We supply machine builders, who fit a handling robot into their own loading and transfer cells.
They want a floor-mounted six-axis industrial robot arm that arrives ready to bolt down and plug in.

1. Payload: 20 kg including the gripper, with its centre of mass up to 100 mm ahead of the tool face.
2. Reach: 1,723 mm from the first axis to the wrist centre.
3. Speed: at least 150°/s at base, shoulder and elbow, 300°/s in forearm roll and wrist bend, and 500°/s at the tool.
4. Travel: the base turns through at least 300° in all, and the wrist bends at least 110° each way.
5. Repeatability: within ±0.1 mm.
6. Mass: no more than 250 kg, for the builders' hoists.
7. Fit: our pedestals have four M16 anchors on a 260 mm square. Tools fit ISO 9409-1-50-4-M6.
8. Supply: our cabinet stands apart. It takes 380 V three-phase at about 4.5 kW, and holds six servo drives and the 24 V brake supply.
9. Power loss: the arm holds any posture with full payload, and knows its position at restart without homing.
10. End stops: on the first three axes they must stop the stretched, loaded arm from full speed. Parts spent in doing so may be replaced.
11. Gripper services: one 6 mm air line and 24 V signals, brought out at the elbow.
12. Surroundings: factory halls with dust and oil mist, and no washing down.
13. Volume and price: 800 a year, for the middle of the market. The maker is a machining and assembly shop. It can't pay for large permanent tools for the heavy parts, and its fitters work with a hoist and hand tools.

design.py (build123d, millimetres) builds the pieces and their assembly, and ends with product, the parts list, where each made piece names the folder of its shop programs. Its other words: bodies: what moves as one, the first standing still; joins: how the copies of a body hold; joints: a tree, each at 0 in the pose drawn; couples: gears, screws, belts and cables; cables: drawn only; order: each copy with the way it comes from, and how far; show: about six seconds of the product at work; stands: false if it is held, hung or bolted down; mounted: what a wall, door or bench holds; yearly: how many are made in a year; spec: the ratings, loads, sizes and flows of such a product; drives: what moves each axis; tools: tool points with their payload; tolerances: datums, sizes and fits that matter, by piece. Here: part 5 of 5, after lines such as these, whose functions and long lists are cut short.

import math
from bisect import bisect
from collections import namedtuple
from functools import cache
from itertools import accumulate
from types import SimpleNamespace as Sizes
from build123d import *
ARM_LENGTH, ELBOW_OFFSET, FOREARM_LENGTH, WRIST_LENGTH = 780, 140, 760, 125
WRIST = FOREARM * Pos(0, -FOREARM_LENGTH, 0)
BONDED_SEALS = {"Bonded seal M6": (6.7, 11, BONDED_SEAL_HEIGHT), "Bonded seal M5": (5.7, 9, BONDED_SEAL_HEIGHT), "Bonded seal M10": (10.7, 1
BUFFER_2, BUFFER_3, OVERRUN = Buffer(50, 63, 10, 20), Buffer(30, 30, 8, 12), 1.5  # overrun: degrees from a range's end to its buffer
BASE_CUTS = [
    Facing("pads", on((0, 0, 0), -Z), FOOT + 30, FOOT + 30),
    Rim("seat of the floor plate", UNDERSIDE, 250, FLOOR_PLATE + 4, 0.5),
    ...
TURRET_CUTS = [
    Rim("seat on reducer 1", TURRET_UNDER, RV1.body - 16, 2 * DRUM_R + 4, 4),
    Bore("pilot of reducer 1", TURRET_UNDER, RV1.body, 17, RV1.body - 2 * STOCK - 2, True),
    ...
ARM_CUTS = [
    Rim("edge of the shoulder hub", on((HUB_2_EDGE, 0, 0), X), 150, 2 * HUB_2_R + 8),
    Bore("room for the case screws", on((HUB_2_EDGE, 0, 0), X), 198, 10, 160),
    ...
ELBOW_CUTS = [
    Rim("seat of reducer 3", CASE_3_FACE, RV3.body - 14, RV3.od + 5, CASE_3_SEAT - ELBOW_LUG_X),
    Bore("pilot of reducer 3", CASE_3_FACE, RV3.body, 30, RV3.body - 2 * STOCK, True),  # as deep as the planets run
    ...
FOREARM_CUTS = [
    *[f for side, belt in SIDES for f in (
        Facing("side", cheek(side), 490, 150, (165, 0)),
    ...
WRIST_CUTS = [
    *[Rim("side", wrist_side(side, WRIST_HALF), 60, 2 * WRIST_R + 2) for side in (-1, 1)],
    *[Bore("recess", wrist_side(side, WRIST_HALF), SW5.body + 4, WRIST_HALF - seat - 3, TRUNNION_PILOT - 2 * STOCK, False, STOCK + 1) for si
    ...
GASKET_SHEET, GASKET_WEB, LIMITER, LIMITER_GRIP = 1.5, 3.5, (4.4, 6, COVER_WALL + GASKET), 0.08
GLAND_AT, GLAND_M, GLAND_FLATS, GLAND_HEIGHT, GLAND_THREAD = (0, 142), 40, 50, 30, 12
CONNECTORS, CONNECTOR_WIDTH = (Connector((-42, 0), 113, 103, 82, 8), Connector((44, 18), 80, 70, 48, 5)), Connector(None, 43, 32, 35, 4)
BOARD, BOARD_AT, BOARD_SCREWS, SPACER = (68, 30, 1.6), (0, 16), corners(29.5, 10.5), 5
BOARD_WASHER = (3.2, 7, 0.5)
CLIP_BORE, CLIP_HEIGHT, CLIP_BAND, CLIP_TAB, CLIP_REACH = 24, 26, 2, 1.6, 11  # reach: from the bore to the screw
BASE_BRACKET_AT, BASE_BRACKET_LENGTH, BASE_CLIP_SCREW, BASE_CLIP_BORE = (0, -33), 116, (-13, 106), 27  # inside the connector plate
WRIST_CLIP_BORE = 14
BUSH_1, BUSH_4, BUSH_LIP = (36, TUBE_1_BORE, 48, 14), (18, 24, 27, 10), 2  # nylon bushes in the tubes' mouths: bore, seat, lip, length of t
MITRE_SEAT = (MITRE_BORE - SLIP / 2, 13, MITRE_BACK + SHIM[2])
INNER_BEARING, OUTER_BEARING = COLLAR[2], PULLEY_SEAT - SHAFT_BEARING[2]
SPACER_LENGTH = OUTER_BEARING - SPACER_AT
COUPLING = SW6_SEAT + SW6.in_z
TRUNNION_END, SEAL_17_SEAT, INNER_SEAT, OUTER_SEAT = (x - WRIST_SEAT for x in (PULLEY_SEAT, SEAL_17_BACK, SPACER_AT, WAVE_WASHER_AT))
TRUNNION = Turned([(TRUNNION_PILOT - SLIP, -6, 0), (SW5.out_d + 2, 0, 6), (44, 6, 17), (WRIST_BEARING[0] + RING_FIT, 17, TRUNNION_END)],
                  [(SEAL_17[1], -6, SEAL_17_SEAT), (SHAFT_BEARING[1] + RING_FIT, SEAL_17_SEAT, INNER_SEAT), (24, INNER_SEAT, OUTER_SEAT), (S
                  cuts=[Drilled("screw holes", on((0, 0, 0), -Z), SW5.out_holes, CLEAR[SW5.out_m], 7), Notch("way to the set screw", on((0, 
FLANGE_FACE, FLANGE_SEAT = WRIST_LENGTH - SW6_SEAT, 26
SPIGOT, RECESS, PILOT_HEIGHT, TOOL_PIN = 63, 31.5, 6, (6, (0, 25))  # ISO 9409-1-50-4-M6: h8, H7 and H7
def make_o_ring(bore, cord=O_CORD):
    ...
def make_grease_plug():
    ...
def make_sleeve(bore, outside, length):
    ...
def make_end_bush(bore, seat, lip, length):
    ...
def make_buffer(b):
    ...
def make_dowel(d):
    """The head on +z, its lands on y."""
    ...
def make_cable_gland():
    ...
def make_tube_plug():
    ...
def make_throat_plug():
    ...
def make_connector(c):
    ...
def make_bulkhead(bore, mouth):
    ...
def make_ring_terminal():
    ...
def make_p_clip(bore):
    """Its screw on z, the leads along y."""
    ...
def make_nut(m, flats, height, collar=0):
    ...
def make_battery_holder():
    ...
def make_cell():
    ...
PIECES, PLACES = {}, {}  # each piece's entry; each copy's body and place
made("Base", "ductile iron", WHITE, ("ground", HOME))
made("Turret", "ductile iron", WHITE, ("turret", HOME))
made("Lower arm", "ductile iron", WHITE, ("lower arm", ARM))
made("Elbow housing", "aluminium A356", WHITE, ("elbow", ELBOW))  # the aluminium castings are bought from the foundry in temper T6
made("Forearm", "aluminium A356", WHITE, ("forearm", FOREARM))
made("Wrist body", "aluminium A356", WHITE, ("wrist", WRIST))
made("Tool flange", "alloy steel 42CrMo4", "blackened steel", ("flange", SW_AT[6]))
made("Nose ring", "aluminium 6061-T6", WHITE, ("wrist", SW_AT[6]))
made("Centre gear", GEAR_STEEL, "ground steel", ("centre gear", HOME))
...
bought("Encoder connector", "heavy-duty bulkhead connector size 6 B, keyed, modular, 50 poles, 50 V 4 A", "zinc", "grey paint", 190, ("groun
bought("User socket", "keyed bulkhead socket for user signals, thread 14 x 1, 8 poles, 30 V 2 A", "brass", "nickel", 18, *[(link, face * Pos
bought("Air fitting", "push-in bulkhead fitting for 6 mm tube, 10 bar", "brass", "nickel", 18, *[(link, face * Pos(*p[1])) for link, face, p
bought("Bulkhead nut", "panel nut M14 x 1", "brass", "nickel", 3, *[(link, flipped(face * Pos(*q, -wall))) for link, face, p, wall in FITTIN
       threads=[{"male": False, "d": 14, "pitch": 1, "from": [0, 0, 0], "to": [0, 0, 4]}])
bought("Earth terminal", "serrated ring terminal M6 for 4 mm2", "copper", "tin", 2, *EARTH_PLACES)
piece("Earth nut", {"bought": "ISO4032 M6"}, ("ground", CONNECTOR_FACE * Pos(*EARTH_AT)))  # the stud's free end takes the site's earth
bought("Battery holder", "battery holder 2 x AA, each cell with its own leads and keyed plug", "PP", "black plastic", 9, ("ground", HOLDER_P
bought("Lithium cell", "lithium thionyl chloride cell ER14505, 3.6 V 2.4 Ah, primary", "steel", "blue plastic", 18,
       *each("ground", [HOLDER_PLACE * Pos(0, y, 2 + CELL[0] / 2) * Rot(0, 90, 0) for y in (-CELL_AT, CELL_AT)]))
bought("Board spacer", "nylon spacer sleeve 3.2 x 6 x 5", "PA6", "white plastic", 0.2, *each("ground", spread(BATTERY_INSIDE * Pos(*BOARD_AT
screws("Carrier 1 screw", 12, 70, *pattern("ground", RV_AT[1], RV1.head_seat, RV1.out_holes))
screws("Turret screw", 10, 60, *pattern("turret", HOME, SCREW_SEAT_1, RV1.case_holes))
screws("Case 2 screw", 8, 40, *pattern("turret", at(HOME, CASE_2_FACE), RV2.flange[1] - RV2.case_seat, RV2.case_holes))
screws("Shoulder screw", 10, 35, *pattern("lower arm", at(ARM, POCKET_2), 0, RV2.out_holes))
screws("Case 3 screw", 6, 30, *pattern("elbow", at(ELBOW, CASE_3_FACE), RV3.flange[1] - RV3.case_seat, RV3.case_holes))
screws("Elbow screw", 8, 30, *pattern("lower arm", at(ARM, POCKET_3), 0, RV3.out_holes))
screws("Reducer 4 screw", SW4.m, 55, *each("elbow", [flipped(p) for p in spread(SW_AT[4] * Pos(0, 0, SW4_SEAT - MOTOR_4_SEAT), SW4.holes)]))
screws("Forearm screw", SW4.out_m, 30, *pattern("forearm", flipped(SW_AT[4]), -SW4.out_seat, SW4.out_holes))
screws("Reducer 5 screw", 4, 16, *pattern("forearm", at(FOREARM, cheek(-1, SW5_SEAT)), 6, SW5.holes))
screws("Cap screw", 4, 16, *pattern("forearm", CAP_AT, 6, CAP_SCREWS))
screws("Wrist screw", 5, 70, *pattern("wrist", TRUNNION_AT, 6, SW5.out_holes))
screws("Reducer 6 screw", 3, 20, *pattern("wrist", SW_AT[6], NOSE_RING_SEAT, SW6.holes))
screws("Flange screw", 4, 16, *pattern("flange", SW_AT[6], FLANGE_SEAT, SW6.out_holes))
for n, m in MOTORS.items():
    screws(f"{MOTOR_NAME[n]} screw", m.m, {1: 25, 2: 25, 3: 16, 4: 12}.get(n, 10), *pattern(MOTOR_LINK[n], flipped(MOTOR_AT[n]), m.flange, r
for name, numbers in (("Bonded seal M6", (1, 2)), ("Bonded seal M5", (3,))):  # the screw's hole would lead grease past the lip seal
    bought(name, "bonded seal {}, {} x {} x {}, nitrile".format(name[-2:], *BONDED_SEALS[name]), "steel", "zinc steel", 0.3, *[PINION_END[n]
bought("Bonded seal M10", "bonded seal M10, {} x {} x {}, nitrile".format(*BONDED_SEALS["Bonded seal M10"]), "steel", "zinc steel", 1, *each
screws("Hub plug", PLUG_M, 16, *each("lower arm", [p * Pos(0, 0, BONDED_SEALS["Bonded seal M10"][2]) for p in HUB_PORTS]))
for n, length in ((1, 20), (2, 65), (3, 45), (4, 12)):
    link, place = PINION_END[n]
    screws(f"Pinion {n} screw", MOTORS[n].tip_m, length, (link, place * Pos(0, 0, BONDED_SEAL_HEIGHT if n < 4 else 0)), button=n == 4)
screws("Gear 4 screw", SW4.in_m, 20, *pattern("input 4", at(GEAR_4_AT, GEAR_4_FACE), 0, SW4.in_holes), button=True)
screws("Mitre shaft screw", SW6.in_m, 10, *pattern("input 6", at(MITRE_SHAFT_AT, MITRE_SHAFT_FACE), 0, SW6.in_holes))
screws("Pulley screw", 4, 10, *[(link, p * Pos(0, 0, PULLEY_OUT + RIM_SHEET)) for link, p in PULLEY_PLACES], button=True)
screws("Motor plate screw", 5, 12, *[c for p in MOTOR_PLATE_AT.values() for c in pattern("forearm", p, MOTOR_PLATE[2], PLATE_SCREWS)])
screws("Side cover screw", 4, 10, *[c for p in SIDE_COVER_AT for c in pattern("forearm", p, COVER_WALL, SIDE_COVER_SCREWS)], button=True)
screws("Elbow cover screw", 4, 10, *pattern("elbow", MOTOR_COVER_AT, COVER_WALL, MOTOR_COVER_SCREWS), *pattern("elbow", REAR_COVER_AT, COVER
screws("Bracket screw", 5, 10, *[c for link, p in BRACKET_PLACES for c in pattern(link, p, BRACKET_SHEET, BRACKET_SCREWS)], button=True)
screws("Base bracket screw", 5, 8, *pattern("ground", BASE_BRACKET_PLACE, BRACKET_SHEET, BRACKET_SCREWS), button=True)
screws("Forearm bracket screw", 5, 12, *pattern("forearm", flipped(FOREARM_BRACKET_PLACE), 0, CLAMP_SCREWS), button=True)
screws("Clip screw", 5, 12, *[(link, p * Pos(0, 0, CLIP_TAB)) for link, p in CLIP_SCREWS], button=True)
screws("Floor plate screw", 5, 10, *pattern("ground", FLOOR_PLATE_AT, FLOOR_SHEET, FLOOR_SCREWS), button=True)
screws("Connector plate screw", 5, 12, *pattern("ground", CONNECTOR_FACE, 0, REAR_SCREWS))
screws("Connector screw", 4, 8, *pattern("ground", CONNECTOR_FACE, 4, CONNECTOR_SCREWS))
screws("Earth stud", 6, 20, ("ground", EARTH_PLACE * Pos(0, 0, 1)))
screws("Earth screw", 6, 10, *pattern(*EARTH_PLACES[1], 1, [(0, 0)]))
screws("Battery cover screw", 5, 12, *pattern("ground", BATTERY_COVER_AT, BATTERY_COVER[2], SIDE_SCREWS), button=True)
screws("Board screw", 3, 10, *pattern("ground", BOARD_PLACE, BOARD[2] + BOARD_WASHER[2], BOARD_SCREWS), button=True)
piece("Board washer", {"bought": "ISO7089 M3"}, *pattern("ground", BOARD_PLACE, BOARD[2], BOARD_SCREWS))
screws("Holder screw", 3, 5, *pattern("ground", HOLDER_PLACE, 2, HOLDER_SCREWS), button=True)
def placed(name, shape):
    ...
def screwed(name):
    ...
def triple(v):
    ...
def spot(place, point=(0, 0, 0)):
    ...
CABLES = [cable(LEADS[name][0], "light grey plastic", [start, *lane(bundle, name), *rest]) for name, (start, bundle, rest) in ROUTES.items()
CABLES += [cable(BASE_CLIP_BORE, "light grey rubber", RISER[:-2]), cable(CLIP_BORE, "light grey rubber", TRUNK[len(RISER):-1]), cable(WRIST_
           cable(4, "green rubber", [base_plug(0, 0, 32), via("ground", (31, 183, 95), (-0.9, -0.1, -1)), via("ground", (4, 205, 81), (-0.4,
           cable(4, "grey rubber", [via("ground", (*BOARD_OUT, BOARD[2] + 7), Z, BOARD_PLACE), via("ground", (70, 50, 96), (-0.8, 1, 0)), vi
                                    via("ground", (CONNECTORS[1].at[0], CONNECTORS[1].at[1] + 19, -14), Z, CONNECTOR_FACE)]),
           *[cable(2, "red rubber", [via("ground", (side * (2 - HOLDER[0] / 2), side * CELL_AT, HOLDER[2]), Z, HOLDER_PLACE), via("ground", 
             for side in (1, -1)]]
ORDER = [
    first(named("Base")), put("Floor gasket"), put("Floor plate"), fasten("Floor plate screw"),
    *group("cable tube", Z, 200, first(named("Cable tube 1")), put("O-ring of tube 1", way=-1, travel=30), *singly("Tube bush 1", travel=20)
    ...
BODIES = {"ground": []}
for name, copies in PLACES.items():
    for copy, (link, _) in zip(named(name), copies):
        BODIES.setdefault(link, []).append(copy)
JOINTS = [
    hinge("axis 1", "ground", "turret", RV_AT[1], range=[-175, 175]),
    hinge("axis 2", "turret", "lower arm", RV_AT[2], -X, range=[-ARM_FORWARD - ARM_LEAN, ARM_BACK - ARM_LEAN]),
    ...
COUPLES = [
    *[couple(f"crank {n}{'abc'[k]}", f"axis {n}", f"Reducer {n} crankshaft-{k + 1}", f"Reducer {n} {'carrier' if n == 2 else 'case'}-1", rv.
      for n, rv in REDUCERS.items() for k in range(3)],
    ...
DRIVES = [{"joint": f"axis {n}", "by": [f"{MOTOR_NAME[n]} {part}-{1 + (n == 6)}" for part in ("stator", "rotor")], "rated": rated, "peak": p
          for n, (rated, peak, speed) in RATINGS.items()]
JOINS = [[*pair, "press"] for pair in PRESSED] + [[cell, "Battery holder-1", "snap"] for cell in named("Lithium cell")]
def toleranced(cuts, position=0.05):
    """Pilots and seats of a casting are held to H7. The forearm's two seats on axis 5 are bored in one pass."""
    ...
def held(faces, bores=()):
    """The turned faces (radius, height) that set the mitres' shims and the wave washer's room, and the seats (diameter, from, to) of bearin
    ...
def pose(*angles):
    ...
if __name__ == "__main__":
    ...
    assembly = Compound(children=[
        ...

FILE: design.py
        *placed("O-ring of carrier 1", make_o_ring(*O_RINGS["O-ring of carrier 1"][:2])),  # O-ring of carrier 1
        *placed("O-ring of motor 1", make_o_ring(*O_RINGS["O-ring of motor 1"][:2])),  # O-ring of motor 1
        *placed("O-ring of case 2", make_o_ring(*O_RINGS["O-ring of case 2"][:2])),  # O-ring of case 2
        *placed("O-ring of carrier 2", make_o_ring(*O_RINGS["O-ring of carrier 2"][:2])),  # O-ring of carrier 2
        *placed("O-ring of motor 2", make_o_ring(*O_RINGS["O-ring of motor 2"][:2])),  # O-ring of motor 2
        *placed("O-ring of case 3", make_o_ring(*O_RINGS["O-ring of case 3"][:2])),  # O-ring of case 3
        *placed("O-ring of carrier 3", make_o_ring(*O_RINGS["O-ring of carrier 3"][:2])),  # O-ring of carrier 3
        *placed("O-ring of motor 3", make_o_ring(*O_RINGS["O-ring of motor 3"][:2])),  # O-ring of motor 3
        *placed("O-ring of motor 4", make_o_ring(*O_RINGS["O-ring of motor 4"][:2])),  # O-ring of motor 4
        *placed("O-ring of reducer 4", make_o_ring(*O_RINGS["O-ring of reducer 4"][:2])),  # O-ring of reducer 4
        *placed("O-ring of reducer 5", make_o_ring(*O_RINGS["O-ring of reducer 5"][:2])),  # O-ring of reducer 5
        *placed("O-ring of reducer 6", make_o_ring(*O_RINGS["O-ring of reducer 6"][:2])),  # O-ring of reducer 6
        *placed("O-ring of output 4", make_o_ring(*O_RINGS["O-ring of output 4"][:2])),  # O-ring of output 4
        *placed("O-ring of output 5", make_o_ring(*O_RINGS["O-ring of output 5"][:2])),  # O-ring of output 5
        *placed("O-ring of output 6", make_o_ring(*O_RINGS["O-ring of output 6"][:2])),  # O-ring of output 6
        *placed("O-ring of the mitre shaft", make_o_ring(*O_RINGS["O-ring of the mitre shaft"][:2])),  # O-ring of the mitre shaft
        *placed("O-ring of the trunnion", make_o_ring(*O_RINGS["O-ring of the trunnion"][:2])),  # O-ring of the trunnion
        *placed("O-ring of tube 1", make_o_ring(*O_RINGS["O-ring of tube 1"][:2])),  # O-ring of tube 1
        *placed("Grease plug", make_grease_plug()),  # Grease plug
        *placed("Shoulder buffer", make_buffer(BUFFER_2)),  # Shoulder buffer
        *placed("Elbow buffer", make_buffer(BUFFER_3)),  # Elbow buffer
        *placed("Dowel 8", make_dowel(8)),  # Dowel 8
        *placed("Dowel 6", make_dowel(6)),  # Dowel 6
        *placed("Dowel 4", make_dowel(4)),  # Dowel 4
        *placed("Cover sleeve", make_sleeve(*LIMITER)),  # Cover sleeve
        *placed("Harness clip", make_p_clip(CLIP_BORE)),  # Harness clip
        *placed("Base clip", make_p_clip(BASE_CLIP_BORE)),  # Base clip
        *placed("Forearm clip", make_p_clip(WRIST_CLIP_BORE)),  # Forearm clip
        *placed("Clip nut", make_nut(5, 8, 4.7, 1.5)),  # Clip nut
        *placed("Cable gland", make_cable_gland()),  # Cable gland
        *placed("Gland nut", make_nut(GLAND_M, GLAND_FLATS, 7)),  # Gland nut
        *placed("Tube plug", make_tube_plug()),  # Tube plug
        *placed("Tube bush 1", make_end_bush(*BUSH_1)),  # Tube bush 1
        *placed("Tube bush 4", make_end_bush(*BUSH_4)),  # Tube bush 4
        *placed("Throat plug", make_throat_plug()),  # Throat plug
        *placed("Power connector", make_connector(CONNECTORS[0])),  # Power connector
        *placed("Encoder connector", make_connector(CONNECTORS[1])),  # Encoder connector
        *placed("User socket", make_bulkhead(0, 8.2)),  # User socket
        *placed("Air fitting", make_bulkhead(4, 6)),  # Air fitting
        *placed("Bulkhead nut", make_nut(14, 17, 4)),  # Bulkhead nut
        *placed("Earth terminal", make_ring_terminal()),  # Earth terminal
        *placed("Earth nut", make_nut(6, 10, 5.2)),  # Earth nut
        *placed("Battery holder", make_battery_holder()),  # Battery holder
        *placed("Lithium cell", make_cell()),  # Lithium cell
        *placed("Board spacer", make_sleeve(3.2, 6, SPACER)),  # Board spacer
        *screwed("Carrier 1 screw"),  # Carrier 1 screw
        *screwed("Turret screw"),  # Turret screw
        *screwed("Case 2 screw"),  # Case 2 screw
        *screwed("Shoulder screw"),  # Shoulder screw
        *screwed("Case 3 screw"),  # Case 3 screw
        *screwed("Elbow screw"),  # Elbow screw
        *screwed("Reducer 4 screw"),  # Reducer 4 screw
        *screwed("Forearm screw"),  # Forearm screw
        *screwed("Reducer 5 screw"),  # Reducer 5 screw
        *screwed("Cap screw"),  # Cap screw
        *screwed("Wrist screw"),  # Wrist screw
        *screwed("Reducer 6 screw"),  # Reducer 6 screw
        *screwed("Flange screw"),  # Flange screw
        *screwed("Motor 1 screw"),  # Motor 1 screw
        *screwed("Motor 2 screw"),  # Motor 2 screw
        *screwed("Motor 3 screw"),  # Motor 3 screw
        *screwed("Motor 4 screw"),  # Motor 4 screw
        *screwed("Wrist motor screw"),  # Wrist motor screw
        *placed("Bonded seal M6", make_sleeve(*BONDED_SEALS["Bonded seal M6"])),  # Bonded seal M6
        *placed("Bonded seal M5", make_sleeve(*BONDED_SEALS["Bonded seal M5"])),  # Bonded seal M5
        *placed("Bonded seal M10", make_sleeve(*BONDED_SEALS["Bonded seal M10"])),  # Bonded seal M10
        *screwed("Hub plug"),  # Hub plug
        *screwed("Pinion 1 screw"),  # Pinion 1 screw
        *screwed("Pinion 2 screw"),  # Pinion 2 screw
        *screwed("Pinion 3 screw"),  # Pinion 3 screw
        *screwed("Pinion 4 screw"),  # Pinion 4 screw
        *screwed("Gear 4 screw"),  # Gear 4 screw
        *screwed("Mitre shaft screw"),  # Mitre shaft screw
        *screwed("Pulley screw"),  # Pulley screw
        *screwed("Motor plate screw"),  # Motor plate screw
        *screwed("Side cover screw"),  # Side cover screw
        *screwed("Elbow cover screw"),  # Elbow cover screw
        *screwed("Bracket screw"),  # Bracket screw
        *screwed("Base bracket screw"),  # Base bracket screw
        *screwed("Forearm bracket screw"),  # Forearm bracket screw
        *screwed("Clip screw"),  # Clip screw
        *screwed("Floor plate screw"),  # Floor plate screw
        *screwed("Connector plate screw"),  # Connector plate screw
        *screwed("Connector screw"),  # Connector screw
        *screwed("Earth stud"),  # Earth stud
        *screwed("Earth screw"),  # Earth screw
        *screwed("Battery cover screw"),  # Battery cover screw
        *screwed("Board screw"),  # Board screw
        *placed("Board washer", make_sleeve(*BOARD_WASHER)),  # Board washer
        *screwed("Holder screw"),  # Holder screw
    ])

product = {
    "name": "Six-axis industrial robot arm, 20 kg",
    "yearly": 800,
    "pieces": PIECES,
    "bodies": BODIES,
    "joins": JOINS,
    "joints": JOINTS,
    "couples": COUPLES,
    "drives": DRIVES,
    "tools": [{"on": "Tool flange-1", "at": triple(spot(WRIST, (0, -WRIST_LENGTH, 0))), "payload_kg": 20}],

    # The cabinet, which is left out, takes 3 x 380 V at 4.5 kVA. Its two-channel stop button drops the drives' contactor and the brakes' rail.
    # Motor rail: six servo drives, 3 x 220 V, to the power connector; rated / peak current and the lead, which has a brake pair and an earth core:
    #   motor 1: 10 / 30 A, power 1, 1.5 mm2;  motor 2: 14 / 38 A, power 2, 2.5 mm2;  motor 3: 5.5 / 12 A, power 3, 1 mm2;
    #   motors 4, 5 and 6: 2.6 / 8 A, power 4, 5 and 6, 0.5 mm2.
    # In the power connector motors 1 and 2 have the 40 A poles, motors 3 to 6 twelve of the 16 A poles, and the brakes twelve of the rest.
    # Brake rail: 24 V, 3.5 A, one output of the drives for each brake (0.9, 0.9, 0.5, 0.3, 0.3, 0.3 A), through the same leads.
    # Encoder rail: 5 V, 0.15 A and one RS-485 input of the drives for each encoder, through the encoder connector and leads encoder 1 to 6.
    # Back-up rail: 3.6 V, 0.3 mA from the two cells, each through its own diode, and the fuse of the battery board, then through the encoder connector into the same six leads.
    # User rail: 24 V, 2 A and six signals, and 6 bar air, from the base's plate to the elbow's rear cover.
    # Earth: 4 mm2 from the power connector to the plate's stud and to the lower arm's screw; turret, elbow and forearm through their motors' earth cores.
    "cables": CABLES,
    "tolerances": {"Base": toleranced(BASE_CUTS), "Turret": toleranced(TURRET_CUTS), "Lower arm": toleranced(ARM_CUTS, 0.15), "Elbow housing": toleranced(ELBOW_CUTS),
                   "Forearm": toleranced(FOREARM_CUTS, 0.1), "Wrist body": toleranced(WRIST_CUTS),
                   "Trunnion": held([(30, 0), (13.2, INNER_SEAT), (13.2, OUTER_SEAT)], TRUNNION.inside[:2] + TRUNNION.inside[3:]), "Shaft spacer": held([(8.5, SPACER_LENGTH)]),
                   "Belt shaft": held([(6.5, MITRE_SEAT[2]), (8.3, INNER_BEARING)]), "Mitre shaft": held([(6.5, MITRE_SEAT[2]), (14, COUPLING)]),
                   "Tool flange": {"general": "ISO 2768-mK", "features": [{"at": [*p, FLANGE_FACE - PILOT_HEIGHT / 2], "d": d, "size": size, "position": position}
                                                                          for d, p, size, position in ((SPIGOT, (0, 0), "h8", 0.03), (RECESS, (0, 0), "H7", 0.03), (*TOOL_PIN, "H7", 0.05))]}},
    "order": ORDER,
    "show": [{"move": pose(-70, -62, -8, 0, -36, 0), "seconds": 1.3}, {"move": pose(-70, -76, -12, 0, -18, 90), "seconds": 0.7}, {"move": pose(0, -30, 10, 90, 70, -90), "seconds": 1.3},
             {"move": pose(110, -66, -6, 0, -34, -270), "seconds": 1.5}, {"move": pose(0, 0, 0, 0, 0, 0), "seconds": 1.4}],
    "stands": False,
    "mounted": ["Base-1"],
    "spec": {"grams": 220000, "volts": 380, "watts": 4500, "mates": [["Tool flange-1", "PCD 50"], ["Base-1", "holes 260"]]},
}
